We build camera rigs for effects stages, install them and keep them running ourselves. The next one is a motion-control camera crane that runs on a floor track, two a year. Stages shoot one move several times and lay the passes over each other, so each pass has to repeat within about 0.1 mm at the lens. The camera is a 35 mm film camera, up to 35 kg with its magazine. It mounts on two 3/8-16 UNC screws, and needs 15 mm lens rods at 60 mm centres.

The lens should go from 0.3 m off the floor up to 5 m, and reach 3.5 m out from the crane's turning axis. It should also pull straight in by 1.8 m in six seconds. Along the floor we want 11 m of travel at 1.8 m/s. The crane has to turn a full circle at 25°/s and raise its arm at 20°/s. Pan, tilt and roll need 100°/s, and pan and roll must have no end stops. Stages give us one 400 V, 32 A three-phase outlet and a 200 mm concrete slab that we may drill. Our control desk sends the moves over RS-485.

Stage doors are 2.5 m wide, and the base has to pass through with the arm off. The crane without its track must stay under 4 t for the hoists. People work close to it, so neither a power cut nor the failure of any one brake may let anything come down, and a stop has to hold until someone resets it at the desk. Keep parts and shop hours to about 250,000 euros per crane, track included, with anything you need to buy or make just for this job counted in.

---

## What a long arm does to a narrow base

The first estimates are 400 kg for the boom, 90 kg for outer arm and head, 35 kg for the camera and 250 kg for the moving cradle. With everything level and fully out, the moment about the boom's pivot is (400 × 1.65 + 90 × 3.75 + 35 × 4.47 + 250 × 0.45) × 9.81 = 12.4 kN m.

The pivot stands 0.58 m ahead of the turning axis, so the arm has 1.7 t·m about that axis. Spread over a crane of 3.1 to 3.5 t, this moves the centre of mass 0.49 to 0.55 m sideways. Half of a 1.1 m track gauge is 0.55 m, so the crane is about to tip before it even moves.

| Question | Option | At the brief's limits | Verdict |
|---|---|---|---|
| Tipping | Counterweight that balances the arm, 1 m behind the axis | Adds 1.7 t, 5.2 t in all | Too heavy for the hoists |
| | 2 m gauge | Base about 3.1 m wide | Won't pass the door |
| | Rails that also hold down, anchored to the slab | 1.1 m gauge | Chosen |
| Pulling in | Folding elbow | 125 kg at 1.7 m puts 2.1 kN m on a joint in mid-boom | More mass far out |
| | Boom sliding on a cradle | One straight axis | Chosen |
| Lifting | Gear sector of 0.5 m radius | 25 kN on one mesh, its play magnified 9 times at the lens | Loses on repeatability |
| | Two ball screws under the cradle | Preloaded nuts, load shared | Chosen |

## Track and carriage

Five bed sections per side make 14.3 m of track. Each bed has twelve levelling feet and six M16 anchors, set 130 mm deep. Eight size 45 guide blocks hold the carriage both down and up.

A 14 N m servo drives a 100 mm pinion through 8:1: 14 × 8 / 0.05 = 2.2 kN, or 2.1 kN after losses. At 2 m/s the motor turns at 3,060 rpm, and it may run at 4,000.

At 3.5 t and 2 m/s, the two buffers at a track end share 7 kJ. Cellular buffers of 160 × 240 mm take 3.5 kJ each, which would leave nothing for a drive that still pushes. Those fitted are 200 × 300 mm, hold 1.95 times the foam and take 6.8 kJ each. The drive's peak of 6.3 kN, pushing over their whole length, adds less than 1 kJ to each.

## Turning on a sprung pinion

A crossed-roller slewing ring carries the turret. A 7 N m servo through 80:1 and 142/19 teeth makes 4.2 kN m before losses, of which 3 kN m are counted on. With the arm out, the inertia is about 5,600 kg m², so 30°/s takes about one second.

The drive plate swings on a dowel, and a die spring draws its pinion into the ring. The spring gives 12 mm × 181 N/mm = 2.2 kN, which the plate's lever of 188/112 turns into 3.6 kN at the mesh. That keeps the teeth shut up to 4.2 kN m.

## Lifting 12 kN m on two screws

The screws' lever about the pivot is 0.82 m with the boom 45° down, 0.70 m level and 0.45 m at 45° up. The worst force comes near 20° up: 11.1 kN m / 0.60 m = 18.5 kN. Two 14 N m servos, geared 1.5:1 onto nuts of 10 mm lead, push with 22.4 kN after losses.

Each motor has a 24 N m brake. One alone holds 24 × 1.5 × 2π / 0.010 = 22.6 kN, so either may fail.

The pivot axle is 65 mm thick. Each end carries about 7.2 kN at 124 mm from the hub, which gives 33 MPa.

## A boom sized for stiffness

The boom is a welded aluminium box, 520 × 580 mm and 3 m long. At the front guide blocks it carries 8.4 kN m, so the stress is 8.4×10⁶ × 290 / 1.0×10⁹ = 2.4 MPa. Strength decides nothing here. Steel of equal stiffness would weigh the same but be only 3.2 mm thick, too thin for the threads tapped into the side plates' edges.

The two rear guide blocks pull the rails off the boom with about 7.5 kN each, so each rail has a screw in all 37 of its holes.

At 45° the slide has to hold 525 × 9.81 × sin 45° = 3.6 kN. Its 7 N m servo gives 4.7 kN through a 3:1 belt and a 25 mm lead. The weight turns the screw with at most 14.5 N m. A 26 N m brake sits on the screw itself and holds if the belt breaks.

## Outer arm and one joint used three times

The outer arm is 0.9 m long and can swing above the boom, which gives the lens its top height. Held level, it needs 35 × 9.81 × 1.15 + 90 × 9.81 × 0.43 = 770 N m. A 3.2 N m servo through 400:1 gives 1,080 N m after losses. An eccentric ring closes the gear mesh, and keyless clamps grip the arm's shaft in its wheel and lugs, where a key could work loose under reversing loads. The pinion is keyed to its gearbox.

Pan, tilt and roll share one hollow joint with a frameless motor, a 120:1 strain-wave set and a crossed-roller bearing. It is counted on for 175 N m, and tilt needs about 100 N m. One design made six times a year saves drawings, set-ups and spares, which suits the cost aim.

## Materials and processes at two cranes a year

Moulds and patterns would never pay back, so the pieces are cut, bent, welded, turned or milled. Large weldments are not milled true all over. The track's guide blocks, slewing ring, pivot housings and nose plate are set in line on shims, and 2 mm of epoxy grout is cast behind them.

| Pieces | Material | Process |
|---|---|---|
| Beds, carriage, drum | S235 | Saw, laser, roll the drum's shells, weld, drill after welding |
| Posts, stays, trunnion | S355 | Saw, laser, weld; trunnion seats milled |
| Cradle, boom, nose | 6061-T6 | Laser, weld, drill after welding |
| Post heads | S355 | Saw, mill, bore |
| Nose cheeks, yoke, camera plate | 6061-T6 | Mill |
| Joint housings | 6061-T6 | Turn in two chuckings |
| Gears | 42CrMo4 | Hob; pinion teeth hardened |
| Pivot axle, nose shaft | 42CrMo4 | Ground bar; ground tube |
| Covers | 5052-H32 | Laser; fold where needed |

Servos, gearboxes, ball screws, guides, racks, bearings, drives and slip rings are bought.

## Getting power to the lens

Supply and data rise through a slip ring on the turning axis. Two 34 mm hoses pass the pivot and form a loop beside the boom, long enough for the whole slide. The head's loom then runs through the hollow nose shaft. Slip rings in pan and roll let them turn endlessly.

## Assembly and service

1. Level, splice and anchor the beds, then fit rails and racks.
2. Lower the carriage, grout and bolt it, and set the track pinion through the side windows, about 0.27 mm deeper than nominal.
3. Add slewing ring, turret, supply and lift drive.
4. Build boom and cradle together, sling them between the posts, push in the axle, grout the bearing heads, and pin the lift screws to the cradle.
5. Fit outer arm and head, plug in the looms and prove the stop circuit.

Each head joint is built on the bench and comes off as a unit.

## Check against the brief

The model that follows still lacks the second brakes and the second slew drive asked for below. It can't be released until both are in it.

- **Lens height 5 m:** met; 2.17 + (3.32 + 0.21) × sin 45° + 0.90 = 5.57 m.
- **Lens at 0.3 m:** met; 0.17 m with the boom 23° down.
- **Reach 3.5 m:** met; 3.9 m with the outer arm hanging.
- **Pull-in 1.8 m in 6 s:** met; the stroke is 2.1 m, and 1.8 m takes 4.7 s plus ramps. Above 34° of lift only 0.9 m is free, but at 34° the lens already stands at 2.17 + 3.32 × sin 34° + 0.21 × cos 34° + 0.90 = 5.1 m.
- **Track 11 m at 1.8 m/s:** met; 12.1 m at 2 m/s.
- **Turn, lift and head speeds:** met; 30, 24 and 120°/s against 25, 20 and 100. The turret has ±360°.
- **Endless pan and roll:** met; both have slip rings and no stops.
- **35 kg camera and its mounts:** met; two 3/8-16 screws in slots, and 15 mm rods 60 mm apart. Tilt needs about 100 of its 175 N m, the outer arm 770 of its 1,080.
- **Repeat within 0.1 mm:** missed at the turret, otherwise to be tested. The turret's spring closes the mesh but not the gearbox, where even 1 arcminute of play moves the lens by 3,900 × 0.00029 × 19 / 142 = 0.15 mm. A second slew drive must pull against the first, which adds a motor, gearbox and servo drive, and widens the amplifier box. Still to be worked out are its place in the drum, beside the supply and clear of the lift screws, and how hard the two drives pull against each other. The track is the next risk: at nominal centres its teeth would have 0.2 mm of play, and the deeper pinion closes this only as evenly as the racks lie. The outer arm's gearbox has play too, which its weight doesn't take up while it hangs: 1 arcminute moves the lens by 900 × 0.00029 / 4 = 0.07 mm. How much play this gearbox and the racks may have must be worked out before release. Encoders sit on the motors and on the slide's screw, so they don't see the structure bend.
- **Door 2.5 m:** met; 2.24 m over jacks and cable arm.
- **Under 4 t:** estimated at 3.5 t, to be weighed.
- **400 V, 32 A:** to be tested; all axes at rated load and full speed take 16 kW before losses, and the outlet gives 22 kVA.
- **Slab and RS-485 desk link:** met; the anchors go 130 mm into the 200 mm slab and hold 25 kN each, while the arm, even without the crane's weight against it, pulls one rail up with 1.7 × 9.81 / 1.1 = 15 kN. The controller board takes the desk's RS-485.
- **Power cut:** every axis has a spring-applied brake; to be proved on the crane.
- **Any one brake failing:** missed. Lift and slide hold, but the outer arm and head joints have one brake each, and could swing down. Each of these four motors needs a second brake that holds the load alone, which makes the nose drive and head joints longer. Still to be worked out are the room for them in nose, outer arm and yoke, how each brake is released and tested by itself through the slip rings, and whether the 12 A fuse for drives and brakes can feed them all.
- **Stop held until reset:** provided by the safety controller, to be proved.
- **250,000 euros:** not costed; parts, shop hours and whatever is bought or made just for this job must be added up before release; the shared head joint, and grout in place of large milled faces, serve it.

Two more points limit the moves. The slew drive can peak at 5 kN m, above the 4.2 kN m that keeps its mesh shut, so its torque limit must be set below that. Its brake can reach 16 × 80 × 142 / 19 = 9.6 kN m, so in a power cut the mesh may open until the bushes stop the drive plate. What teeth and gearbox then carry is still open, and has to be calculated before release. With the boom more than 0.9 m in, lift stops at 34° up, because the boom's tail nears the turret.

design.py (build123d, millimetres) builds the pieces and their assembly, and ends with product, the parts list, where each made piece names the folder of its shop programs. Its other words: bodies: what moves as one, the first standing still; joins: how the copies of a body hold; joints: a tree, each at 0 in the pose drawn; stops: copies that meet at the end of a range; loops: pins that close a linkage; couples: gears, screws, belts and cables; cables: drawn only; order: each copy with the way it comes from, and how far; show: about six seconds of the product at work; stands: false if it is held, hung or bolted down; mounted: what a wall, door or bench holds; yearly: how many are made in a year; spec: the ratings, loads, sizes and flows of such a product; drives: what moves each axis; tools: tool points with their payload; tolerances: datums, sizes and fits that matter, by piece. Part 1 of 6:

FILE: design.py
"""Studio motion-control camera crane: track, rotate, lift, extend, outer arm, pan, tilt and roll."""

import math
from contextlib import contextmanager

from build123d import *


def sin(degrees):
    return math.sin(math.radians(degrees))


def cos(degrees):
    return math.cos(math.radians(degrees))


def tan(degrees):
    return math.tan(math.radians(degrees))


def ring(count, diameter, start=0):
    """Points on a bolt circle."""
    return [(diameter / 2 * cos(start + 360 * k / count), diameter / 2 * sin(start + 360 * k / count)) for k in range(count)]


def grid(xs, ys):
    return [(x, y) for x in xs for y in ys]


def both(value, middle=0):
    return (middle - value, middle + value)


def row(count, pitch, middle=0):
    return [middle + pitch * (k - (count - 1) / 2) for k in range(count)]


def flipped(points):
    """The same points, as seen from the other face."""
    return [(x, -y) for x, y in points]


def belt_centres(length, big, small):
    """Distance between two pulleys of these pitch diameters under a belt of this length."""
    free = length - math.pi * (big + small) / 2
    return (free + math.sqrt(free**2 - 2 * (big - small) ** 2)) / 4


# ============================================================ sizes

# Stock plate and sheet
T2, T3, T5, T6, T10, T13, T16, T19, T25, T32, T38, T51 = 1.9, 3.04, 4.76, 6.35, 9.53, 12.7, 15.88, 19.05, 25.4, 31.75, 38.1, 50.8
PITCH = {3: 0.5, 4: 0.7, 5: 0.8, 6: 1, 8: 1.25, 10: 1.5, 12: 1.75, 16: 2, 20: 2.5, 24: 3}
CLEAR = {3: 3.4, 4: 4.5, 5: 5.5, 6: 6.6, 8: 9, 10: 11, 12: 13.5, 16: 17.5, 20: 22, 24: 26}
HEAD = {3: 5.5, 4: 7, 5: 8.5, 6: 10, 8: 13, 10: 16, 12: 18, 16: 24, 20: 30}  # ISO 4762
BUTTON = {3: (5.7, 1.65), 4: (7.6, 2.2), 5: (9.5, 2.75), 6: (10.5, 3.3)}  # ISO 7380
NUT = {8: (13, 6.8), 10: (16, 8.4), 20: (30, 18), 24: (36, 21.5)}  # ISO 4032
WASHER = {8: (8.4, 16, 1.6), 10: (10.5, 20, 2), 12: (13, 24, 2.5)}  # ISO 7089
KEY = {19: (6, 2.8), 24: (8, 3.3), 30: (8, 3.3), 40: (12, 3.3)}  # DIN 6885: width, depth in the hub
CENTRE_THREAD = {19: 6, 24: 8}  # DIN 332 form D, by the shaft
SLIP = 0.04  # comes off a spigot or shaft that slides into its seat
WIDE_SLIP = 0.16  # the same, on spigots over 100 across
SHRUNK = 0.05  # interference of a hub that is pressed on
GROUT = 2  # steel-filled epoxy, cast between a weldment and the bearing or machined face that it carries
DOWEL_D, DOWEL_L = 10, 30
EDGE_BREAK, NOTCH_R = 0.3, 2  # on plates too large to tumble, whose cut edges lie open to the hand

YAW, DIP, TILT = 142, 23, 24

# Main sizes
PIVOT_X, PIVOT_Z = 580, 2170  # boom pivot, ahead of the turret axis and above the floor
NOSE_X, NOSE_Z = 3320, 210  # outer arm's axis, from the pivot along and across the boom
STROKE = 2100
OUTER_ARM = 900  # nose axis to tilt axis

# Bought servos: frame, pilot, bolt circle, screw, shaft, shaft length
SERVO_130, SERVO_80 = (130, 110, 145, 8, 24, 70), (80, 70, 90, 5, 19, 35)
SERVO_FLANGE, SOCKET_H, SERVO_PLUG = 12, 18, 85  # an M23 socket's axis over the case, and its plug's end
SHOULDER_H, SHOULDER_Z, SHAFT_TAP = 3, 3.5, 19  # the shaft's shoulder, over the shaft and ahead of the flange, and the depth of its centre thread to DIN 332
LONG_SERVO, SHORT_SERVO, NOSE_SERVO = 270, 200, 170
GEARBOX_D, GEARBOX_FLANGE, GEARBOX_PILOT, GEARBOX_SHAFT, GEARBOX_COLLAR = 140, (142, 15), 130, 40, 12  # frame 142
GEARBOX_HOLES = ring(4, 165, 45)
CLAMP_HOLES = ring(4, 176)  # they hold a drive plate on the mill
SWITCH_L = 85
POWER_D, SIGNAL_D, HEAD_D, THIN_D = 12, 9, 4.5, 4  # cables

# Track: five bed sections give 12.1 m of travel
GAUGE, BEDS, TRACK_START = 1100, 5, -6900
RACK_MODULE, RACK_TEETH = 4, 228
RACK_PITCH = math.pi * RACK_MODULE
BED = RACK_TEETH * RACK_PITCH
TRACK_END = TRACK_START + BEDS * BED
SOLE_W, SOLE_H, SOLE_Z = 340, 20, 8
BAR_W, BAR_H, KERB_W, KERB_Y = 100, 40, 40, 135
BAR_Z = SOLE_Z + SOLE_H
RAIL_Z = BAR_Z + BAR_H
GUTTER_Y = 82
FEET = grid(row(6, 508), both(GUTTER_Y))  # a pair of blocks bends the bed by 0.04 at most
ANCHORS = [*grid(both(1190), both(GUTTER_Y)), *zip(both(174), both(GUTTER_Y))]  # each beside a foot
SPLICE_HOLES, SPLICE_DOWEL = (35, 95), 65  # from the joint
RAIL_HOLES = grid(row(6, 525), [0])  # every fifth place of the rail's 105 pitch
BAR_HOLES = [(math.copysign(BED / 2, x) - x, y) for x, y in RAIL_HOLES]  # each rail bridges a joint, and butts in the middle of a bed
RACK_HOLES = grid(row(12, 255), [0])
RACK_H, RACK_BACK, RACK_LINE = 39, 13, 22  # back face and pitch line from the screws
BAR_END_HOLES = grid(both(25), [BAR_H / 2])
GUIDE_45 = dict(rail=(45, 38), block=(86, 139, 70), holes=60, tap=(10, 17), screw=12, bore=(20, 17))  # size 45 profile rail
GUIDE_35 = dict(rail=(34, 29), block=(70, 112, 55), holes=50, tap=(8, 12), screw=8, bore=(14, 12))  # size 35 profile rail
BUFFER_D, BUFFER_L, BUFFER_X, BUFFER_Z = 200, 300, 600, 250
STOP_EDGE, STOP_TOP, STOP_SCREWS = GAUGE / 2 + KERB_Y + KERB_W / 2, BUFFER_Z + BUFFER_D / 2, (60, 380)  # from the bed's end
FLAG_W, FLAG_TOP, SWITCH_GAP = 40, 100, 2.5  # the gap of each switch is set on its thread
LIMIT_FLAG, LIMIT_AHEAD = 200, 40  # its length, and how far ahead of the buffers it trips the switch

# Carriage
CARRIAGE_X, CARRIAGE_Y, CARRIAGE_TOP = 810, 800, 615
BEAM_W, BEAM_H, BEAM_WALL = 80, 140, 6
BEAM_Z, DECK_Z = CARRIAGE_TOP - BEAM_H, CARRIAGE_TOP - T19
INNER_X, INNER_Y = CARRIAGE_X - T13, CARRIAGE_Y - BEAM_W
APRON_Y, APRON_X, APRON_Z = 780, 360, 25
SHOE_Z, SHOE_W = RAIL_Z + GUIDE_45["block"][2] + GROUT, 200
BLOCK_Y = (-615, -435, 435, 615)
RIB_Y, RIB_Z = 290, 200
WINDOW_Y, WINDOW_Z, WINDOW = 230, 370, (340, 260)
WINDOW_SCREWS = grid(both(185), both(145))
WHEEL_Y, WHEEL_Z, WHEEL_D, WHEEL_W = 730, 80, 125, 50
JACK_X, JACK_Y, JACK_W, JACK_Z, JACK_TOP = 955, 540, 80, 200, 730
JACK_PAD_D, JACK_PAD_Z, JACK_ROD = 200, 20, 725
THRUST, THRUST_Z, PAD_RECESS, TOE_TOP = (20, 40, 14), 48, 22, 110  # thrust bearing 51204 and the toe that turns on it, over the pad's sole
JACK_PAD = [(20, 0), (JACK_PAD_D / 2 - 2, 0), (JACK_PAD_D / 2, 2), (JACK_PAD_D / 2, 25), (35, 45), (35, 60), (20.6, 60), (20.1, 59.5), (20.1, THRUST_Z), (11, THRUST_Z), (11, PAD_RECESS), (20, PAD_RECESS)]
JACK_TOE = [(0, PAD_RECESS - 0.5), (9.5, PAD_RECESS - 0.5), (10 - SLIP / 4, PAD_RECESS), (10 - SLIP / 4, THRUST_Z + THRUST[2]), (20, THRUST_Z + THRUST[2]), (20, TOE_TOP - 2), (18, TOE_TOP), (0, TOE_TOP)]
BRIGHT_PLATE, BRIGHT_HOLES = (90, 36), grid(both(36), [0])
APRON_PLATES, POST_PLATES = grid(both(655), [435]), grid([-25], (912, 1315))
CABLE_ARM_HOLES = grid([0], (520, 690))
PANEL_X, PANEL_Z, PANEL = -100, 542, (600, 110)
LARGE_SOCKETS, SMALL_SOCKETS = row(4, 105, -12), (-348, -274)
BEAM_HOLE = 25  # behind each socket
PANEL_SCREWS = grid(both(285, PANEL_X), both(40, PANEL_Z))
GLANDS = [(-475, 190), (-435, 165), (-395, 190), (-230, 330), (-190, 110)]
INLETS = [(-630, 400), (-715, 400), (-715, 280)]  # on the left side: supply, stop circuit and its gland
TRACK_TEETH, TRACK_RATIO, TRACK_GEARBOX, TRACK_SHAFT, TRACK_FACE = 25, 8, 175, 69, 38
TRACK_CLOSE = 0.25  # the pinion is drawn so much deeper than its pitch line; setting it takes out the last 0.02 of play
PINION_X = GAUGE / 2 - KERB_Y - RACK_LINE - RACK_MODULE * TRACK_TEETH / 2 + TRACK_CLOSE
DRIVE_SCREWS = grid([GAUGE / 2 - 60], row(4, 70))
TRACK_SENSOR = (GAUGE / 2 - GUTTER_Y, 0)  # the home switch looks down into the right run's gutter, the limit switch into the left one's
DOOR_AT, CARRIAGE_EARTH = (-150, 290), (-700, -560)  # in the rear apron, and under the deck

# Slewing ring and its drive
RING_OD, RING_RACE, RING_H, RING_STEP = 1120, 1000, 76, 10
RING_Z, INNER_CIRCLE = CARRIAGE_TOP + GROUT, 935
OUTER_BOLTS, INNER_BOLTS = ring(18, 1075, 10), ring(20, INNER_CIRCLE, 9)
SLEW_MODULE, RING_TEETH, SLEW_TEETH, SLEW_RATIO, SLEW_GEARBOX, SLEW_SHAFT, SLEW_FACE = 6, 142, 19, 80, 215, 98, 52
SLEW_CLOSE = 0.25  # so much deeper than its pitch circle, the pinion bears on both flanks
SLEW_Y = -SLEW_MODULE * (RING_TEETH - SLEW_TEETH) / 2 - SLEW_CLOSE
SLEW_PLATE, SLEW_PLATE_HOLES = (270, 220), grid(both(100), both(88))
SLEW_PIVOT, PIVOT_PIN = (112, -SLEW_MODULE * SLEW_TEETH / 2), 16  # on the line of the tooth force, which so doesn't turn the drive plate
SPRING_X, SPRING_Z, SPRING_GAP, SPRING_BLOCK = -76, 10.5, 4, (50, 20, 30)
SPRING_FREE, SPRING_L = 51, 39  # 2.2 kN press the mesh with 3.6 kN, which keeps it shut up to 4.2 kN m
SLIP_RING_PINS, SLIP_RING_FLANGE, SLIP_RING_H = ring(2, 70, 45), ring(4, 150, 45), 230

# Turret, with +x toward the boom and +y to its left
DRUM_R, FLOOR_R, BAND_H = 720, 740, 68
FLOOR_Z = RING_Z + RING_H + GROUT
FLOOR_TOP, DRUM_TOP = FLOOR_Z + T19, 1175
FRAME_Y, FRAME_W = 600, 100  # middle and width of each A-frame
HEAD_HALF, HEAD_LEDGE, HEAD_SCREWS = 75, 45, grid(both(70), both(25))  # a post's head, from the pivot
POST_D, POST_WALL, POST_TOP = 180, 8, PIVOT_Z - HEAD_HALF - GROUT - T19
STAY_D, STAY_WALL, STAY_ANGLE, STAY_TOP = 150, 6, 43, PIVOT_Z - 100
POST_BACK, POST_FRONT = both(POST_D / 2, PIVOT_X)
STAY_Z = STAY_TOP - STAY_D / 2 / cos(STAY_ANGLE)  # where the stay's middle meets the post
STAY_L = (STAY_Z - DRUM_TOP) / sin(STAY_ANGLE)
STAY_FOOT = POST_BACK - (STAY_TOP - DRUM_TOP) / tan(STAY_ANGLE)
BACK_PLATE, BACK_PLATE_Z, BACK_NOTCH = (-900, -20), 40, (-145, 285)  # along the stay from the post, and above its middle
LEDGE = (40, 20)
LEDGE_Y, LEDGE_SCREWS = FRAME_Y - (FRAME_W + LEDGE[0]) / 2, row(5, 200, sum(BACK_PLATE) / 2)
PLATE_SADDLE = (-245, 400)
DUCT_W, DUCT = 100, (-960, -520)
HATCH_X, HATCH_Y, NOTCH_Y = (-410, 130), 470, 330
HATCH_SCREWS = [*grid((-330, -110, 110), both(HATCH_Y + 16)), *grid([HATCH_X[0] - 16], both(200))]
HATCH_HOSES = grid([-300], (50, 135))
TAIL_X, TAIL_Y = -965, 315
POWER_PLATE, POWER_AT = (540, 220), (-50, 358)  # clear of the lift screws' sweep
POWER_SCREWS, POWER_FEET = grid((-140, 47), both(85)), grid(both(260), both(70))
POWER_COVER, POWER_PORTS, POWER_FAN = (250, 376), grid(row(4, 48, -136), [341]), (-65, 225)  # half length and height, over the plate
TURRET_EARTH, BOX_EARTH, TRUNNION_EARTH, BOOM_EARTH = (-365, 335), (280, 1000), (0, 100), (180, 430)
TURRET_SENSOR = (355, -338)  # looks down on the ring, outside its bolts
TURRET_SENSOR_Z = RING_Z + RING_H - RING_STEP + SWITCH_GAP
STOP_BOX, STOP_BOX_Z = (170, 90, 130), 1225
STOP_SIDE, STOP_LEAD = 90, 145  # the lower button and the lead, from the post
STOP_BOX_SCREWS = grid(both(20), both(40))

# Pivot
AXLE_D, TAPER_D, TAPER_W = 65, 100, 23  # taper roller bearing 32013
PAIR_W, PAIR_SEAT = 52, 62
PIVOT_BEARING_Y = FRAME_Y + FRAME_W / 2 - PAIR_SEAT
AXLE_END = PIVOT_BEARING_Y + PAIR_W - 1
CAP_HOLES = ring(6, 126, 30)
HUB_L, HUB_HOLES = 230, ring(8, 222, 22.5)
LIFT_RANGE, LIFT_LIMIT, LIFT_ZONE = 45, 45.5, 34  # degrees from level: the range, its limit switch, and the limit with the boom in
CAM_R, CAM_BEARING, CAM_HOLES, BRACKET_HOLES = 190, 200, ring(2, 108, 90), grid(both(35), [-60])
LIFT_SENSORS = [ring(1, 2 * CAM_R, CAM_BEARING - early)[0] for early in (0, LIFT_LIMIT - LIFT_ZONE)]
SWITCH_TAB = (42, 72)  # the bracket's end, which takes both switches

# Amplifier box
BOX_FRONT, BOX_BACK, BOX_Y, BOX_TOP, BOX_EAVE, BOX_RIDGE = -725, -960, 310, 1165, 965, -760
BOX_FEET = grid((-780, -920), both(255))
FAN_Y, FAN_HOLES, LAMP_AT = 85, ring(4, 148.5, 45), (85, 100)  # on the sloping face
FAN_PLATE = (220, 320)
BIG_DRIVE, SMALL_DRIVE, DRIVE_Z = (66, 190, 140), (42, 150, 110), 905
BIG_DRIVES, SMALL_DRIVES = row(5, 72, 110), row(4, 48, -180)
PORT_Z, UPPER_PORTS = FLOOR_TOP + 45, grid(row(3, 60), [1080])  # from the drum, one under each drive
BOX_PORTS, PORT_D = grid([*BIG_DRIVES, *SMALL_DRIVES], [PORT_Z]) + UPPER_PORTS, 32
BOARD, BOARD_Z, BOARD_Y = (120, 80), 1078, both(215)
BOARD_HOLES = grid(both(55), both(35))
CONTROLLER_PLUGS = {"supply": (40, 31), "desk": (18, 31), "fan": (-3, 31), "head": (-32, 31), "track": (40, -31), "rotate": (22, -31), "extend": (2, -31), "drives": (-32, -31), "safety": (-52, -12)}
SAFETY_UNIT = (72, 110, 50)
SAFETY_PLUGS = {"supply": (-38, 12), "desk": (-20, 12), "buttons": (-2, 12), "lift": (16, 12), "lamp": (34, 12), "status": (-38, -12), "contactor": (-14, -12), "zone": (10, -12), "drives": (34, -12)}

# Lift
LUG_X, LUG_Z, LIFT_Y, LIFT_LEAD, LIFT_SCREW = 780, -270, 200, 10, 1480
LIFT_BUFFER, COLLAR_W, COLLAR_AT = (80, 40), 25, 158  # the buffers are met behind the limit switch, at 47 degrees down and 46 up; the collar, from the rod end
BALL_SCREW_D, PIN_D, EYE_W, EYE_L = 50, 25, 20, 94
RISER, RISER_Y, PILLOW_H, PILLOW_HOLES = (200, 60), 370, 49, grid(both(68.5), [0])  # pillow block UCP208
TRUNNION_Z = DRUM_TOP + RISER[1] + PILLOW_H
TRUNNION_Y, TRUNNION_LOW, TRUNNION_HIGH = 300, -92, 250
TRUNNION_RIB, BELT_TAKE_UP = (8, 50), 2  # each motor slides so far either way to tension its belt
STUB_HOLES, NUT_HOLES, NUT_FACE_HOLES = ring(4, 72, 45), ring(6, 138), ring(6, 72)
BELT_PITCH, BELT_BACK, LIFT_TEETH, EXTEND_TEETH = 10, 2.5, (48, 32), (45, 15)  # AT10 belts
LIFT_CENTRES = belt_centres(750, *(BELT_PITCH * z / math.pi for z in LIFT_TEETH))
EXTEND_CENTRES = belt_centres(800, *(BELT_PITCH * z / math.pi for z in EXTEND_TEETH))
LIFT_LANES, CLEAT_X, CLEAT_H, EARTH_LANE = (110, 126), (-430, 190), 58, (118, 25)  # the motors' cables lie on the drum's floor, under and between the screws
CLEAT_HOLES = both(26, sum(LIFT_LANES) / 2)
CLEAT_SCREWS = grid(CLEAT_X, [side * y for side in (1, -1) for y in CLEAT_HOLES])
PULLEY_X, PULLEY_W, GUARD_X = 32, 36, 82
PULLEY_SEAT, PULLEY_RECESS = PULLEY_X + T19 / 2, (38, 5)  # a motor's pulley from its flange, and the room for a lift motor's end washer

# Cradle and boom, with x along the boom and z across it, from the pivot
BOOM_Y, BOOM_BACK, BOOM_FRONT, BOOM_LOW, BOOM_TOP = 260, -145, 2845, 180, 760
CRADLE_BACK, CRADLE_FRONT, CRADLE_LOW, CRADLE_TOP = -255, 1120, -210, 169
CRADLE_IN, BOOM_IN, PAD_IN = BOOM_Y - T19, BOOM_Y - T10, 127
PAD_Z = CRADLE_TOP - T19
BOOM_FLOOR = CRADLE_TOP + GUIDE_35["block"][2]
SLIDE_Y, SLIDE_BLOCKS = 190, (75, 360, 640)
SLIDE_HOLES = grid(row(37, 80), [0])  # the pitch of a size 35 rail
BULKHEADS, MOTOR_BULKHEAD = (360, 1000, 1620, 2240), -47  # between the rails' screws
SCREW_Z, EXTEND_LEAD, NUT_WALL = BOOM_FLOOR - 60, 25, 130
EXTEND_NUT_D, EXTEND_NUT_HOLES = 75, [(y, z) for y, z in ring(12, 93, 15) if abs(z) < 40]  # flanged nut DIN 69051, size 50
NUT_PLATE_SCREWS = grid(both(66), both(35))
BRAKE_X, BRAKE_D, BRAKE_L, SCREW_BRAKE_HOLES, BRAKE_FEET = 2375, 112, 45, ring(4, 100, 45), both(68)  # on the screw's far end
FIXED_BEARING, FREE_BEARING = (-70, 61), (2330, 37)  # start and length of the BK40 and BF40 supports
FIXED_HOLES, FREE_HOLES = grid(both(16.5), both(65)), grid([0], both(65))
BUMPER_Y, BUMPER_Z, BUMPER_L, DOG = 103, 186, 30, (40, 60)
BELT_GUARD_Y, BELT_GUARD_Z, BELT_GUARD_SCREWS = 84, 79, grid((-128, -90), both(103))
HAND_HOLES = (690, 1930, 2600)  # in the boom's floor
MOTOR_PLATE_HOLES = grid(both(100), (-90, 120))
COVER_SCREWS = grid(both(BOOM_Y - T10 / 2), (230, 470, 710))
TRAY, TRAY_W, TRAY_H, TRAY_T = (-400, 900), 120, 40, 6
TRAY_SCREWS = grid((-190, 200, 520, 840), [CRADLE_TOP - 19])
LOOM_PORTS = [(700, 640), (560, 490)]  # where the two hoses of the extend loop enter the boom's left side
HOSE_D, HOSE_BORE, HOSE_OUT, FITTING, FITTING_HOLES = 34, 38, 32, 76, grid(both(30), both(30))
SADDLE_H, SADDLE_HOSES, SADDLE_HOLES, SADDLE_X = 44, both(19), grid([0], both(43)), -370  # behind the loop's bend with the boom in
BOOM_SENSORS = grid((800, 1835), [140])  # they look down on the cradle's pad
ZONE_SENSOR = (CRADLE_BACK + 900, 140)  # leaves the pad with the boom 0.9 m in

# Nose
NOSE_BACK, NOSE_WALL, NOSE_Y, NOSE_SLOPE, NOSE_TIP, HOOD_END = BOOM_FRONT + T13, 3060, 175, 36, 3450, 3165
CHEEK_IN, CHEEK_Y = NOSE_Y - T25, NOSE_Y - T25 / 2
WALL_X = NOSE_WALL - T25 - GROUT - T19  # the welded wall; the cheeks stand on a machined plate ahead of it
NOSE_RUN = WALL_X - NOSE_BACK
NOSE_TAPER = math.degrees(math.atan2(BOOM_Y - NOSE_Y, NOSE_RUN))
WALL_SCREWS, CHEEK_SCREWS, CHEEK_DOWELS, NOSE_HOOD_SCREWS = grid(both(127), (200, 400, 570)), (197, 385, 475, 565), (250, 525), (3080, 3150)
NOSE_MODULE, WHEEL_TEETH, NOSE_TEETH, NOSE_RATIO, GEAR_FACE = 3, 100, 25, 100, T32
NOSE_FACE, NOSE_HUB, NOSE_CLOSE = 34, 60, 0.18  # the pinion, which is set so much deeper than its pitch circle
NOSE_CENTRES, NOSE_BEARING = NOSE_MODULE * (WHEEL_TEETH + NOSE_TEETH) / 2 - NOSE_CLOSE, 157.5
NOSE_PINION = (NOSE_CENTRES * cos(NOSE_BEARING), NOSE_CENTRES * sin(NOSE_BEARING))
ECCENTRIC_D, ECCENTRIC = 138, 0.5  # turning this ring sets the mesh
NOSE_SEAT = (NOSE_PINION[0] + ECCENTRIC * sin(NOSE_BEARING), NOSE_PINION[1] - ECCENTRIC * cos(NOSE_BEARING))
ANGLE_BOX_AXIS, ANGLE_BOX_TAIL, NOSE_SHAFT = 185, 95, 73
WHEEL_FACE, SHAFT_BORE, SHAFT_HOLES = CHEEK_IN + NOSE_SHAFT, 36, ring(4, 51, 45)
GUARD_DEPTH, GUARD_WALL, GUARD_ROOM, GUARD_SCREWS = 57, 14, (157, 70), [(0, 164), (-250, 72), (-200, -16)]
LOCK_D, LOCK_W, LOCK_SUNK = 95, 24, 4  # keyless locking assembly 65 x 95
ARM_RANGE, ARM_PAST, ARM_DOG, ARM_DOG_R = (-45, 180), 2, 25, 92  # from square to the boom; the pads are met so many degrees further
DOG_PIN, DOG_SEAT = ARM_DOG + 0.015, ARM_DOG - 0.02  # the dog is ground to m6, and its seat is reamed under size
ARM_STOP_SCREWS, ARM_STOP_DOWELS, PAD_H = grid([88], both(42)), grid([98], both(16)), 10

# Outer arm, measured from the nose axis toward the head
LUG_IN, LUG_R, DISC_Z, BARREL_R, BARREL_END = 60, 70, 130, 125, 296
LUG_SCREWS, BARREL_SCREWS, HOOD_SCREWS = grid(both(40), both(LUG_IN + T38 / 2)), ring(6, 230, 30), (40, 105)

# Head joint: z = 0 is the face of its crossed-roller bearing RU85, and +z its output
JOINT_D, JOINT_SEAT, JOINT_FACE, JOINT_BACK, JOINT_RATIO, PILOT_D = 140, -27, 12, -172, 120, 30
JOINT_HOLES, OUTPUT_HOLES = ring(6, 155, 30), ring(8, 78, 22.5)
INNER_RING_HOLES, OUTER_RING_HOLES, FLEX_HOLES = ring(8, 65), ring(8, 105), ring(8, 40, 22.5)
SPLINE_HOLES = ring(8, 100, 22.5)  # every second hole of the set's sixteen
MOTOR_HOLES, COVER_HOLES, BRAKE_HOLES, ENCODER_HOLES, CAPSULE_HOLES = ring(4, 126), ring(4, 94.5, 45), ring(3, 62, 90), ring(3, 62, 30), ring(3, 35, 60)
MOTOR_PORT, ENCODER_PORT, LEAD_HOLE, JOINT_PLUG = (32, 0), (-32, 0), (36, 0), 42  # M12 sockets in the cover, the way through the end shield, and a plug's end
ENCODER_D, ENCODER_BORE, ENCODER_Z, TUBE = 72, 20, -152, (-163, 10)
MAGNET, MAGNET_GAP = (36, 7), 0.9  # the encoder's ring, and its room over the board; the angle sensor reads it through the board, under its rim
CAPSULE_D, CAPSULE_GRIP, CAPSULE_PLUG, CAPSULE_PIN = 14, 10, 22, (0, 10.5)  # the slip ring's rotor in the cable tube, its plug, and its drive pin
VANE_Z, VANE_R = -158, 21  # the half disc that tells the joint on which side of its home it stands

# Yoke, tilt bracket and camera plate
YOKE_TOP, YOKE_H, YOKE_R, YOKE_W = BARREL_END - JOINT_SEAT + JOINT_FACE, 75, 100, 176
TILT_Y, LEG_T = 110, 70  # the tilt joint's output face from the lens axis
LEG_IN = TILT_Y + JOINT_FACE - JOINT_SEAT
LEG_L = OUTER_ARM - YOKE_TOP - YOKE_H
LEG_SCREWS = grid(both(71), both(17, -LEG_IN - LEG_T / 2))
LID_SCREWS, LEG_COVER_SCREWS = grid(both(72), (30, -125)), grid(both(70), (115, 280, 445))
ROLL_PLATE_X, TILT_PLATE, TILT_LUG = 50, (-68, 68), (45, 24)
ROLL_X = ROLL_PLATE_X + T19 - JOINT_SEAT
ROLL_PLATE_SCREWS = grid((T19 / 2 - TILT_Y, T51 - 10 - TILT_Y), both(TILT_PLATE[1] - TILT_LUG[1] / 2))  # two rows, in the tilt plate's lugs
ROLL_PLATE_DOWELS = grid([T19 / 2 - TILT_Y], both(25))
TILT_RANGE, TILT_PAST, TILT_STOP_R, TILT_STOP_SCREWS = (-235, 55), 3, 120, grid(both(18), [113])  # the pads are met so many degrees further
TILT_HOME = sum(TILT_RANGE) / 2  # one edge of the vane passes its sensor here, and the other never does
FINGER_Y, FINGER_W, FINGER_SCREWS = TILT_Y + 7, 16, grid([ROLL_PLATE_X + T19 / 2], both(42))
ROD_Z, ROD_Y, ROD_D, ROD_L = -85, 30, 15, 140  # 15 mm lightweight support rods
BASE_W, BASE_L = 120, 260
BASE_SCREWS, CAMERA_SCREWS = grid(both(38), [ROD_Z]), grid((80, 180), [0])

# ============================================================ features

STEEL, STEEL_355, ALLOY, CARBON = "mild steel S235", "structural steel S355", "alloy steel 42CrMo4", "steel C45"
ALU, SHEET_ALU, STAINLESS = "aluminium 6061-T6", "aluminium 5052-H32", "stainless steel 304"
PAINT, ANODISED, BLACKENED, BRIGHT = "#3a3640 paint", "#37353b anodised", "blackened steel", "steel"
CUT = Mode.SUBTRACT
ON, UNDER = (Align.CENTER, Align.CENTER, Align.MIN), (Align.CENTER, Align.CENTER, Align.MAX)
HERE, FLIP = Location(), Rot(180, 0, 0)
XZ, YZ = Plane.XZ.location, Plane.YZ.location  # a plate stood up: its thickness runs toward -y, or toward +x
PIECES = {}


def made(name, material, finish):
    """Enters a piece that the shop makes."""
    PIECES[name] = {"folder": name.lower().replace(" ", "_"), "material": material, "finish": finish}
    return lambda function: function


def bought(name, sold_as, grams, finish=BRIGHT, material="steel", **more):
    """Enters a bought piece, or one part of a bought unit."""
    PIECES[name] = {"bought": sold_as, "grams": grams, "finish": finish, "material": material, **more}
    return lambda function: function


def spots(face, points):
    return [face * Pos(x, y) for x, y in points]


def threads(face, points, size, depth, male=False, pitch=None):
    """Threads of a bought piece, which run from a face against its normal."""
    return [{"male": male, "d": size, "pitch": pitch or PITCH[size], "from": list(at.position), "to": list((at * Pos(0, 0, -depth)).position)}
            for at in spots(face, points)]


def block(xs, ys, zs, mode=Mode.ADD):
    with Locations((sum(xs) / 2, sum(ys) / 2, sum(zs) / 2)):
        Box(abs(xs[1] - xs[0]), abs(ys[1] - ys[0]), abs(zs[1] - zs[0]), mode=mode)


def boss(diameter, low, high, at=HERE, mode=Mode.ADD):
    with Locations(at * Pos(0, 0, low)):
        Cylinder(diameter / 2, high - low, align=ON, mode=mode)


def drilled(face, points, diameter, depth):
    with Locations(*spots(face, points)):
        Cylinder(diameter / 2, depth, align=UNDER, mode=CUT)


def tapped(face, points, size, depth):
    """Blind tapped holes: the thread, and three pitches of core hole under it."""
    drilled(face, points, size, depth)
    drilled(face, points, round(size - PITCH[size], 1), depth + 3 * PITCH[size])


def counterbored(face, points, size, depth, sunk):
    drilled(face, points, CLEAR[size], depth)
    drilled(face, points, HEAD[size] + (1 if size < 8 else 2), sunk)


def circles(points, diameter):
    """Round holes in a sketch."""
    with Locations(*points):
        Circle(diameter / 2, mode=CUT)


def window(middle, size, corner, mode=CUT):
    """A rounded rectangle in a sketch."""
    with Locations(middle):
        RectangleRounded(*size, corner, mode=mode)


def span(xs, ys, mode=Mode.ADD):
    """A rectangle between limits in a sketch."""
    with Locations((sum(xs) / 2, sum(ys) / 2)):
        Rectangle(abs(xs[1] - xs[0]), abs(ys[1] - ys[0]), mode=mode)


def mirrored(half):
    """A whole outline from its right half."""
    return [*half, *[(-x, y) for x, y in reversed(half)]]


def half_section(profile):
    """The sketch of a turned piece from its (radius, z) corners."""
    with BuildSketch(Plane.XZ) as section:
        Polygon(*profile, align=None)
    return section.sketch


def sleeve(bore, outside, low, high, edge=0.5):
    """The profile of a ring with broken edges."""
    a, b = bore / 2, outside / 2
    return [(a + edge, low), (b - edge, low), (b, low + edge), (b, high - edge), (b - edge, high), (a + edge, high), (a, high - edge), (a, low + edge)]


def hollow_section(width, height, wall, plane):
    with BuildSketch(plane) as section:
        RectangleRounded(width, height, 2 * wall)
        RectangleRounded(width - 2 * wall, height - 2 * wall, wall, mode=CUT)
    return section.sketch


def keyway(shaft, low, high):
    """A DIN 6885 keyway in a hub, toward +x."""
    width, depth = KEY[shaft]
    block((0, shaft / 2 + depth), both(width / 2), (low, high), CUT)


def lead_in(diameter, face, at=(0, 0), edge=1):
    """A chamfer at the mouth of a bore."""
    with Locations(face * Pos(*at)):
        Cone(diameter / 2 - edge, diameter / 2 + edge, 2 * edge, align=UNDER, mode=CUT)


def round_notches(outline, radius):
    """The inside corners where a disc of this radius meets its tabs."""
    fillet([corner for corner in outline.vertices() if abs(math.hypot(corner.X, corner.Y) - radius) < 0.01 and abs(corner.Y) > 1], NOTCH_R)


def break_edges(plate):
    """Along a plate's outline, windows and slots, on both faces; a hand bevelling tool takes this off after cutting."""
    faces = plate.faces().sort_by(Axis.Z)
    rims = [wire for face in (faces[0], faces[-1]) for wire in face.wires() if len(wire.edges()) > 1 or wire.length > 300]
    chamfer([edge for rim in rims for edge in rim.edges()], EDGE_BREAK)


def bar_profile(diameter, low, high, bore=0, edge=(0.4, 1.5)):
    """A ground bar with a lead-in at each end, so deep and so long."""
    rim, tip = diameter / 2, diameter / 2 - edge[0]
    return [(bore / 2, low), (tip, low), (rim, low + edge[1]), (rim, high - edge[1]), (tip, high), (bore / 2, high)]


def stop_face(angle, offset, radius):
    """A place on the face of a stop that lies about +x: the dog's middle comes to this angle, and stays offset from it."""
    return Rot(0, 0, angle) * Pos(radius, -math.copysign(offset, angle)) * Rot(-math.copysign(90, angle), 0, 0)


def fitted_key(shaft, low, high):
    """The key that comes fitted in a bought shaft, toward +x."""
    width, depth = KEY[shaft]
    block((0, shaft / 2 + depth - 0.3), both(width / 2 - 0.01), (low, high))


def tangent_outline(big, small, apart):
    """A sketch round two circles of these radii, the small one along +x."""
    lean = math.degrees(math.asin((big - small) / apart))
    with BuildSketch() as outline:
        Circle(big)
        with Locations((apart, 0)):
            Circle(small)
        Polygon((big * sin(lean), -big * cos(lean)), (apart + small * sin(lean), -small * cos(lean)),
                (apart + small * sin(lean), small * cos(lean)), (big * sin(lean), big * cos(lean)), align=None)
    return outline.sketch


def gear_outline(module, teeth, backlash, addendum=1.0, dedendum=1.25):
    """Involute teeth of 20 degrees, the first on +x, with the root fillet that a hob leaves."""
    pitch, nose = module * teeth / 2, 0.2 * module
    base, tip, sunk = pitch * cos(20), pitch + addendum * module, dedendum * module - nose
    thick = math.pi * module / 4 - backlash / 2
    land = math.pi * module / 2 - thick - sunk * tan(20) - nose / cos(20)
    involute = lambda r: math.sqrt((r / base) ** 2 - 1) - math.acos(base / r)
    root = []
    for normal in (90, 65, 45, 33, 25, 20):
        x, y = sunk / tan(normal) + nose * cos(normal), pitch - sunk - nose * sin(normal)
        root.append((math.hypot(x, y), math.pi / teeth - math.atan2(x, y) + (sunk / tan(normal) - land) / pitch))
    flank = [root[-1], *[(r, thick / pitch + involute(pitch) - involute(r)) for f in (0.12, 0.35, 0.65, 1) for r in [root[-1][0] + (tip - root[-1][0]) * f]]]
    at = lambda r, half, side, tooth: Vector(r, 0).rotate(Axis.Z, 360 * tooth / teeth + side * math.degrees(half))
    edges = []
    for k in range(teeth):
        edges += [Edge.make_spline([at(*p, side, k) for p in curve]) for side in (-1, 1) for curve in (root, flank)]
        edges.append(Edge.make_three_point_arc(*(at(*flank[-1], side, k) for side in (-1, 0, 1))))
        edges.append(Edge.make_three_point_arc(at(*root[0], 1, k), at(*root[0], 0, k + 0.5), at(*root[0], -1, k + 1)))
    return Face(Wire(edges))


# ============================================================ standard parts


def make_cap_screw(size, length):
    with BuildPart() as screw:
        head, edge = HEAD[size] / 2, size / 10
        revolve(half_section([(0, -length), (size / 2 - 0.4, -length), (size / 2, 0.4 - length), (size / 2, 0), (head, 0), (head, size - edge), (head - edge, size), (0, size)]), Axis.Z)
        with BuildSketch(Plane.XY.offset(size)):
            RegularPolygon(0.4 * size, 6, major_radius=False)
        extrude(amount=-0.55 * size, mode=CUT)
    return screw.part


def make_button_screw(size, length):
    with BuildPart() as screw:
        head, high = BUTTON[size][0] / 2, BUTTON[size][1]
        revolve(half_section([(0, -length), (size / 2, -length), (size / 2, 0), (head, 0), (head, 0.15 * high), (0.8 * head, 0.6 * high), (0.5 * head, high), (0, high)]), Axis.Z)
        with BuildSketch(Plane.XY.offset(high)):
            RegularPolygon(0.31 * size, 6, major_radius=False)
        extrude(amount=-0.6 * high, mode=CUT)
    return screw.part


def make_set_screw(size, length):
    with BuildPart() as screw:
        boss(size, -length, 0)
        with BuildSketch():
            RegularPolygon(size / 4, 6, major_radius=False)
        extrude(amount=-size / 2, mode=CUT)
    return screw.part


def make_nut(size):
    with BuildPart() as nut:
        with BuildSketch():
            RegularPolygon(NUT[size][0] / 2, 6, major_radius=False)
            Circle(size / 2, mode=CUT)
        extrude(amount=NUT[size][1])
    return nut.part


def make_washer(size):
    bore, outside, thickness = WASHER[size]
    with BuildPart() as washer:
        boss(outside, 0, thickness)
        boss(bore, 0, thickness, mode=CUT)
    return washer.part


def make_dowel(size, length):
    with BuildPart() as dowel:
        boss(size, 0, length)
        chamfer(dowel.edges().filter_by(GeomType.CIRCLE), size / 10)
    return dowel.part


def grout(name, place, grams):
    return bought(name, f"steel-filled epoxy grout for {place}", grams, "dark grey plastic", "epoxy")


def make_pad(diameter, size, stud):
    """A flat buffer on its stud."""
    with BuildPart() as pad:
        boss(diameter, 0, PAD_H)
        boss(size, -stud, 0)
    return pad.part


ARM_PAD, TILT_PAD = (40, 8, 14), (25, 6, 10)
for name, (diameter, size, stud) in (("Arm pad", ARM_PAD), ("Tilt pad", TILT_PAD)):
    bought(name, f"polyurethane buffer {diameter} x {PAD_H}, 90 Shore A, M{size} stud", diameter, "black rubber", "rubber", threads=threads(HERE, [(0, 0)], size, stud, male=True))


def make_ring(bore, outside, width):
    """One ring of a ball bearing, a wound stator, or a ring of magnets."""
    with BuildPart() as part:
        revolve(half_section(sleeve(bore, outside, 0, width, 0.3)), Axis.Z)
    return part.part


def make_bearing_ring(bore, outside, width, outer):
    """The outer ring of a rolling bearing, or the inner ring with its rollers."""
    race, edge, rise = (bore + outside) / 4 + 0.05 * outer, (outside if outer else bore) / 2, (outside - bore) / 12
    with BuildPart() as part:
        revolve(half_section([(edge, 0), (race, 0), (race + rise, width / 2), (race, width), (edge, width)]), Axis.Z)
    return part.part


def make_rail(guide, length, holes):
    """A profile rail along x, with its two raceway grooves."""
    width, height = guide["rail"]
    with BuildPart() as rail:
        with BuildSketch(Plane.YZ):
            Polygon(*mirrored(rail_flank(guide)), align=None)
        extrude(amount=length / 2, both=True)
        drilled(Pos(0, 0, height), holes, CLEAR[guide["screw"]], height)
        drilled(Pos(0, 0, height), holes, *guide["bore"])
    return rail.part


def rail_flank(guide, play=0.0):
    half, height = guide["rail"][0] / 2 + play, guide["rail"][1]
    return [(half, 0), (half, 0.35 * height), (half - 4, 0.45 * height), (half - 4, 0.6 * height), (half, 0.72 * height), (half, height + play)]


def block_holes(guide):
    return grid(both(guide["holes"] / 2), both(guide["holes"] / 2))


def make_guide_block(guide):
    """The recirculating block with its wipers, as it stands on its rail."""
    width, length, height = guide["block"]
    with BuildPart() as part:
        block(both(length / 2 - 18), both(width / 2), (9, height))
        block(both(length / 2), both(width / 2 - 2), (10, height - 2))
        with BuildSketch(Plane.YZ):
            Polygon(*mirrored(rail_flank(guide, 0.05)), align=None)
        extrude(amount=length, both=True, mode=CUT)
        drilled(Pos(0, 0, height), block_holes(guide), *guide["tap"])
    return part.part


def servo_holes(servo):
    return ring(4, servo[2], 45)


def servo_sockets(servo, length):
    """Seats of the power and encoder sockets on the case's side, with x toward the motor's tail."""
    return [Plane((x, servo[0] / 2, 52 - length), x_dir=(0, 0, -1), z_dir=(0, 1, 0)).location for x in both(servo[0] / 8 + 4)]


SOCKET_AXIS = Pos(0, 0, SOCKET_H) * YZ
for name, poles in (("Power", "8 poles, 630 V 30 A"), ("Encoder", "17 poles")):
    bought(f"{name} socket", f"swivelling angled socket M23, {poles}", 90, "chrome", "zinc",
           threads=threads(HERE, [(0, 0)], 16, 8, male=True, pitch=1.5) + threads(SOCKET_AXIS * Pos(0, 0, 34), [(0, 0)], 23, 12, male=True, pitch=1))
    bought(f"{name} plug", f"straight plug M23, {poles}", 120, "chrome", "zinc", threads=threads(SOCKET_AXIS * Pos(0, 0, 34), [(0, 0)], 23, 12, pitch=1))


def make_servo_socket():
    with BuildPart() as socket:
        boss(16, -8, 0)
        boss(24, 0, SOCKET_H + 13)
        boss(23, 0, 34, SOCKET_AXIS)
    return socket.part


def make_servo_plug():
    with BuildPart() as plug:
        boss(26, 22, 46, SOCKET_AXIS)
        boss(22, 46, SERVO_PLUG, SOCKET_AXIS)
        boss(23, 22, 34, SOCKET_AXIS, CUT)
    return plug.part


def make_servo(servo, length):
    """A brushless servo's case with brake and encoder cap; the flange is z = 0 and the shaft points to +z."""
    frame, pilot, _, screw, shaft, _ = servo
    with BuildPart() as case:
        with BuildSketch():
            RectangleRounded(frame, frame, 6)
            circles(servo_holes(servo), CLEAR[screw])
        extrude(amount=-SERVO_FLANGE)
        with BuildSketch():
            Rectangle(frame, 0.58 * frame)
            Rectangle(0.58 * frame, frame)
        extrude(amount=30 - length)
        boss(0.8 * frame, -length, 30 - length)
        boss(pilot - SLIP, 0, 3)
        for seat in servo_sockets(servo, length):
            drilled(seat, [(0, 0)], 16, 8)
        boss(shaft + 2 * SHOULDER_H + 0.2, -25, 3, mode=CUT)
        boss(0.55 * frame, 70 - length, -20, mode=CUT)
    return case.part


def make_servo_rotor(servo, length):
    frame, _, _, _, shaft, reach = servo
    with BuildPart() as rotor:
        boss(shaft, -25, reach)
        boss(shaft + 2 * SHOULDER_H, -25, SHOULDER_Z)
        boss(0.55 * frame - 0.2, 70.1 - length, -20.1)
        fitted_key(shaft, reach / 2, reach - 3)
        drilled(Pos(0, 0, reach), [(0, 0)], CENTRE_THREAD[shaft], SHAFT_TAP)
    return rotor.part


def make_gearbox(length):
    """A planetary gearbox's case: the output face is z = 0, the motor's face is z = -length."""
    frame, pilot, _, screw, _, reach = SERVO_130
    with BuildPart() as case:
        with BuildSketch():
            RectangleRounded(GEARBOX_FLANGE[0], GEARBOX_FLANGE[0], 10)
            circles(GEARBOX_HOLES, CLEAR[10])
        extrude(amount=-GEARBOX_FLANGE[1])
        boss(GEARBOX_D, 55 - length, 0)
        boss(GEARBOX_PILOT - SLIP, 0, 5)
        block(both(frame / 2), both(frame / 2), (-length, 55 - length))
        boss(55.2, -20, 5, mode=CUT)
        boss(110, reach + 15 - length, -15, mode=CUT)
        boss(50.2, -length, reach + 15 - length, mode=CUT)
        boss(pilot, -length, 4 - length, mode=CUT)
        drilled(Pos(0, 0, -length) * FLIP, servo_holes(SERVO_130), screw, 18)
    return case.part


def gearbox_threads(length):
    return threads(Pos(0, 0, -length) * FLIP, servo_holes(SERVO_130), SERVO_130[3], 18)


def make_gearbox_output(length, reach):
    """The planet carrier with its keyed shaft."""
    with BuildPart() as carrier:
        boss(109.8, SERVO_130[5] + 15.1 - length, -15.1)
        boss(55, -20, GEARBOX_COLLAR)
        boss(GEARBOX_SHAFT, GEARBOX_COLLAR, reach - 1)
        fitted_key(GEARBOX_SHAFT, GEARBOX_COLLAR + 4, reach - 5)
        drilled(Pos(0, 0, reach - 1), [(0, 0)], 12, 28)
        boss(SERVO_130[4] + 0.1, -length, SERVO_130[5] + 46 - length, mode=CUT)
    return carrier.part


def make_gearbox_input(servo, outside, sun):
    """The sun shaft and its hub, from the motor's flange."""
    shaft, reach = servo[4:]
    with BuildPart() as hub:
        boss(outside, 8, reach + 14.5)
        boss(shaft, 8, sun)
        boss(shaft, 8, reach + 1, mode=CUT)
        keyway(shaft, 8, reach + 1)
    return hub.part


for name, sold_as in (("Home switch", "inductive proximity switch M12, 24 V, 4 mm on steel and on aluminium"),
                      ("Limit switch", "fail-safe inductive switch M12, 24 V, 4 mm on steel and on aluminium, make and break outputs")):
    bought(name, sold_as, 40, "chrome", threads=threads(Pos(0, 0, 75), [(0, 0)], 12, 75, male=True, pitch=1))


def make_switch():
    with BuildPart() as switch:
        boss(12, 0, 75)
        boss(10, 75, SWITCH_L)
    return switch.part


@bought("Switch nut", "thin lock nut M12 x 1", 4, "chrome", "brass", threads=threads(Pos(0, 0, 4), [(0, 0)], 12, 4, pitch=1))
def make_switch_nut():
    with BuildPart() as nut:
        with BuildSketch():
            RegularPolygon(8.5, 6, major_radius=False)
            Circle(6, mode=CUT)
        extrude(amount=4)
    return nut.part


def make_grommet(hole, flange=4):
    """Its flange lies on z = 0, and its ribbed body is pushed into the hole."""
    with BuildPart() as grommet:
        revolve(half_section([(hole / 2 - 3, -6), (hole / 2 + 0.1, -6), (hole / 2 + 0.1, 0), (hole / 2 + flange, 0), (hole / 2 + flange - 1, 2.5), (hole / 2 - 3, 2.5)]), Axis.Z)
    return grommet.part


for name, hole in (("Small", BEAM_HOLE), ("Large", PORT_D), ("Shaft", SHAFT_BORE)):
    bought(f"{name} grommet", f"push-in rubber grommet for a {hole} hole", 4, "black rubber", "rubber")


@bought("Earth lug", "ring terminal M6, 6 mm2", 3, "chrome", "copper")
def make_earth_lug():
    with BuildPart() as lug:
        boss(12, 0, 1)
        block((0, 12), both(3), (0, 1))
        block((9, 20), both(3), (0, 6))
        boss(6.4, 0, 1, mode=CUT)
    return lug.part


@bought("Toothed washer", "serrated lock washer DIN 6798 A 6.4", 0.4, "zinc steel")
def make_toothed_washer():
    with BuildPart() as washer:
        boss(11, 0, 0.7)
        boss(6.4, 0, 0.7, mode=CUT)
    return washer.part


@bought("Cable gland", "cable gland M24 x 1.5", 60, "chrome", "brass", threads=threads(HERE, [(0, 0)], 24, 9, male=True, pitch=1.5))
def make_cable_gland():
    with BuildPart() as gland:
        with BuildSketch():
            RegularPolygon(15, 6, major_radius=False)
        extrude(amount=6)
        boss(24, -9, 0)
        boss(28, 6, 24)
        boss(18.5, -9, 24, mode=CUT)
    return gland.part


# ============================================================ track; each bed lies along x, with +y toward the other run


@made("Bed sole", STEEL, PAINT)
def make_bed_sole():
    with BuildPart() as sole:
        Box(BED, SOLE_W, SOLE_H, align=ON)
        top = Pos(0, 0, SOLE_H)
        drilled(top, FEET, 24, SOLE_H)
        drilled(top, ANCHORS, CLEAR[16], SOLE_H)
        drilled(top, grid([x for back in SPLICE_HOLES for x in both(BED / 2 - back)], both(GUTTER_Y)), 12, SOLE_H)
        drilled(top, grid(both(BED / 2 - SPLICE_DOWEL), both(GUTTER_Y)), DOWEL_D, SOLE_H)
    return sole.part


@made("Rail bar", STEEL, PAINT)
def make_rail_bar():
    with BuildPart() as bar:
        Box(BED, BAR_W, BAR_H, align=ON)
        drilled(Pos(0, 0, BAR_H), BAR_HOLES, 12, BAR_H)
        for turn in (0, 180):
            tapped(Rot(0, 0, turn) * Pos(BED / 2) * YZ, BAR_END_HOLES, 16, 30)
    return bar.part


@made("Kerb", STEEL, PAINT)
def make_kerb():
    with BuildPart() as kerb:
        Box(BED, KERB_W, BAR_H, align=ON)
        drilled(Pos(0, -KERB_W / 2) * XZ, [(x, BAR_H / 2) for back in STOP_SCREWS for x in both(BED / 2 - back)], 16, KERB_W)  # any bed may be an end bed
    return kerb.part


@made("Home flag", STEEL, PAINT)
def make_home_flag():
    with BuildPart() as flag:
        Box(FLAG_W, FLAG_W, FLAG_TOP - BAR_Z, align=ON)
    return flag.part


@made("Limit flag", STEEL, PAINT)
def make_limit_flag():
    with BuildPart() as flag:
        with BuildSketch():
            span((0, LIMIT_FLAG), (BAR_Z, FLAG_TOP))
        extrude(amount=T16)
    return flag.part


@made("Rack bar", STEEL, PAINT)
def make_rack_bar():
    with BuildPart() as bar:
        Box(BED, KERB_W, BAR_H, align=ON)
        tapped(Pos(0, 0, BAR_H), RACK_HOLES, 8, 20)
    return bar.part


@bought("Levelling foot", "levelling foot M24, 80 pad", 420, threads=threads(Pos(0, 0, 58), [(0, 0)], 24, 52, male=True))
def make_levelling_foot():
    with BuildPart() as foot:
        boss(80, 0, 6)
        boss(24, 6, 58)
        block(both(7), both(7), (58, 66))
    return foot.part


@bought("Floor anchor", "bonded anchor M16 x 190 with washer and nut, 25 kN in tension and in shear", 145, "zinc steel")
def make_floor_anchor():
    """Drawn and weighed from the floor up, without the 130 mm that are set in the slab"""
    with BuildPart() as anchor:
        boss(16, 0, 60)
        boss(30, BAR_Z, BAR_Z + 3)
        with BuildSketch(Plane.XY.offset(BAR_Z + 3)):
            RegularPolygon(12, 6, major_radius=False)
        extrude(amount=15)
    return anchor.part


@made("Splice plate", STEEL, PAINT)
def make_splice_plate():
    with BuildPart() as plate:
        with BuildSketch():
            RectangleRounded(2 * SPLICE_HOLES[1] + 50, 44, 6)
            circles([(x, 0) for back in SPLICE_HOLES for x in both(back)], CLEAR[12])
            circles(grid(both(SPLICE_DOWEL), [0]), DOWEL_D)
        extrude(amount=T13)
    return plate.part


@bought("Track rail", "linear guide size 45", 29800)
def make_track_rail():
    return make_rail(GUIDE_45, BED, RAIL_HOLES)


END_RAIL_HOLES = [(x - BED / 4, y) for x, y in RAIL_HOLES if x > 0]


@bought("End rail", "half length of profile rail, size 45", 14900)
def make_end_rail():
    return make_rail(GUIDE_45, BED / 2, END_RAIL_HOLES)


@bought("Track block", "linear guide size 45", 2730, BLACKENED, threads=threads(Pos(0, 0, GUIDE_45["block"][2]), block_holes(GUIDE_45), *GUIDE_45["tap"]))
def make_track_block():
    return make_guide_block(GUIDE_45)

@grout("Block grout", "a guide block", 30)
def make_block_grout():
    width, length, _ = GUIDE_45["block"]
    with BuildPart() as pad:
        with BuildSketch():
            Rectangle(width, length - 36)
            circles(block_holes(GUIDE_45), CLEAR[GUIDE_45["tap"][0]])
        extrude(amount=GROUT)
    return pad.part


@bought("Rack", "ground rack, module 4, 39 x 39", 30000)
def make_rack():
    flank = lambda height: RACK_PITCH / 4 - 0.05 - height * tan(20)
    tip, root = RACK_MODULE, -1.25 * RACK_MODULE
    tooth = [(flank(root), root), (flank(tip), tip), (-flank(tip), tip), (-flank(root), root)]
    with BuildPart() as rack:
        with BuildSketch():
            teeth = [(middle + x, RACK_LINE + y) for middle in reversed(row(RACK_TEETH, RACK_PITCH)) for x, y in tooth]
            Polygon((-BED / 2, -RACK_BACK), (BED / 2, -RACK_BACK), (BED / 2, RACK_LINE + root), *teeth, (-BED / 2, RACK_LINE + root), align=None)
        extrude(amount=RACK_H)
        counterbored(Pos(0, 0, RACK_H), RACK_HOLES, 8, RACK_H, 9)
    return rack.part


def end_plate_holes():
    return [(run + x, BAR_Z + z) for run in both(GAUGE / 2) for x, z in BAR_END_HOLES]


@made("Track end plate", STEEL_355, PAINT)
def make_track_end_plate():
    with BuildPart() as plate:
        with BuildSketch():
            Polygon(*mirrored([(STOP_EDGE, SOLE_Z), (STOP_EDGE, STOP_TOP), (GAUGE / 2 - 30, STOP_TOP), (GAUGE / 2 - 220, 120)]), align=None)
            circles(end_plate_holes(), CLEAR[16])
            circles(grid(both(BUFFER_X), [BUFFER_Z]), 12)
        extrude(amount=T19)
        break_edges(plate)
    return plate.part


@made("Stop cheek", STEEL_355, PAINT)
def make_stop_cheek():
    """Takes the buffer's moment into the outer kerb; its leg passes under the carriage."""
    toe, high, heel = STOP_SCREWS[1] + 40, SHOE_Z - 13, -140
    with BuildPart() as cheek:
        with BuildSketch() as outline:
            Polygon((heel, BAR_Z), (toe, BAR_Z), (toe, RAIL_Z), (toe - 150, high), (0, high), (0, STOP_TOP), (-2 * T19, STOP_TOP), (heel, high), align=None)
            fillet(outline.vertices().sort_by_distance((0, high, 0))[0], 12)
            circles(grid(STOP_SCREWS, [BAR_Z + BAR_H / 2]), CLEAR[16])
        extrude(amount=T25)
    return cheek.part


@bought("Track buffer", "cellular buffer 200 x 300, 6.8 kJ, M12 stud", 5700, "black rubber", "rubber", threads=threads(HERE, [(0, 0)], 12, 18, male=True))
def make_track_buffer():
    with BuildPart() as buffer:
        boss(BUFFER_D, 0, BUFFER_L)
        chamfer(buffer.edges().sort_by(Axis.Z)[-1], 15)
        boss(12, -18, 0)
    return buffer.part


# ============================================================ carriage; its plates are drawn with their heights above the floor


def girder_screws():
    return [(x, along + y) for along in BLOCK_Y for x, y in block_holes(GUIDE_45)]


@made("Carriage deck", STEEL, PAINT)
def make_carriage_deck():
    with BuildPart() as deck:
        with BuildSketch():
            Rectangle(2 * INNER_X, 2 * INNER_Y)
            circles(INNER_BOLTS, 16)
            circles([(run + x, y) for run in both(GAUGE / 2) for x, y in girder_screws()], 22)  # for the key
            circles(SLIP_RING_PINS, DOWEL_D)
            circles([CARRIAGE_EARTH], 6)
            Circle(25, mode=CUT)
        extrude(amount=T19)
        break_edges(deck)
    return deck.part


@made("Carriage girder", STEEL, PAINT)
def make_carriage_girder():
    end, foot = APRON_Y - T13, SHOE_Z + T25
    with BuildPart() as girder:
        with BuildSketch():
            Polygon(*mirrored([(end, foot), (end, BEAM_Z), (INNER_Y, BEAM_Z), (INNER_Y, DECK_Z)]), align=None)
            circles(grid(both(550), [WINDOW_Z]), 170)
            window((0, WINDOW_Z - 30), (320, 200), 60)  # the track drive's screws are reached through here
        extrude(amount=T16)
    return girder.part


@made("Carriage shoe", STEEL, PAINT)
def make_carriage_shoe():
    with BuildPart() as shoe:
        with BuildSketch():
            Rectangle(SHOE_W, 2 * (APRON_Y - T13))
            circles(girder_screws(), CLEAR[GUIDE_45["tap"][0]])
            circles([(x - GAUGE / 2, y) for x, y in DRIVE_SCREWS], 15)  # room to set the pinion's mesh
            circles([(-GUTTER_Y, TRACK_SENSOR[1])], 12)
        extrude(amount=T25)
    return shoe.part


@made("Carriage rib", STEEL, PAINT)
def make_carriage_rib():
    with BuildPart() as rib:
        with BuildSketch():
            span(both((GAUGE - T16) / 2), (RIB_Z, DECK_Z))
            for x in both(250):
                window((x, 400), (400, 240), 60)
        extrude(amount=T13)
    return rib.part


def apron_outline():
    return mirrored([(APRON_X, APRON_Z), (APRON_X, SHOE_Z), (INNER_X, SHOE_Z), (INNER_X, BEAM_Z)])


@made("Front apron", STEEL, PAINT)
def make_front_apron():
    with BuildPart() as apron:
        with BuildSketch():
            Polygon(*apron_outline(), align=None)
            circles(GLANDS, 24)
            circles([(x + a, z + b) for x, z in APRON_PLATES for a, b in BRIGHT_HOLES], 4)
        extrude(amount=T13)
    return apron.part


@made("Bright plate", ALU, "aluminium")
def make_bright_plate():
    with BuildPart() as plate:
        with BuildSketch():
            RectangleRounded(*BRIGHT_PLATE, 4)
            circles(BRIGHT_HOLES, CLEAR[4])
        extrude(amount=T3)
    return plate.part


@made("Rear apron", STEEL, PAINT)
def make_rear_apron():
    with BuildPart() as apron:
        with BuildSketch():
            Polygon(*apron_outline(), align=None)
            window(DOOR_AT, WINDOW, 40)  # the track drive comes out here
            circles([(DOOR_AT[0] + x, DOOR_AT[1] + z) for x, z in WINDOW_SCREWS], 6)
        extrude(amount=T13)
    return apron.part


@made("Front beam", STEEL, PAINT)
def make_front_beam():
    with BuildPart() as beam:
        extrude(hollow_section(BEAM_W, BEAM_H, BEAM_WALL, Plane.YZ), INNER_X, both=True)
        front = Pos(0, -BEAM_W / 2, -BEAM_Z - BEAM_H / 2) * XZ
        drilled(front, grid([*LARGE_SOCKETS, *SMALL_SOCKETS], [PANEL_Z]), BEAM_HOLE, BEAM_W)
        drilled(front, PANEL_SCREWS, 6, BEAM_WALL)
    return beam.part


@made("Rear beam", STEEL, PAINT)
def make_rear_beam():
    with BuildPart() as beam:
        extrude(hollow_section(BEAM_W, BEAM_H, BEAM_WALL, Plane.YZ), INNER_X, both=True)
        drilled(Pos(0, -BEAM_W / 2) * XZ, [(0, 0)], 9, BEAM_WALL)  # vent
    return beam.part


def window_screws():
    return [(middle + x, WINDOW_Z + y) for middle in both(WINDOW_Y) for x, y in WINDOW_SCREWS]


@made("Carriage side", STEEL, PAINT)
def make_carriage_side():
    leg = WHEEL_Y - 70
    with BuildPart() as side:
        with BuildSketch():
            Polygon(*mirrored([(leg - 60, SHOE_Z), (leg, 40), (CARRIAGE_Y, 40), (CARRIAGE_Y, CARRIAGE_TOP)]), align=None)
            for x in both(WINDOW_Y):
                window((x, WINDOW_Z), WINDOW, 40)
            circles(window_screws(), 6)
            circles(grid(both(WHEEL_Y), [WHEEL_Z]), 20.5)
            circles(INLETS, 24)
        extrude(amount=T13)
        break_edges(side)
    return side.part
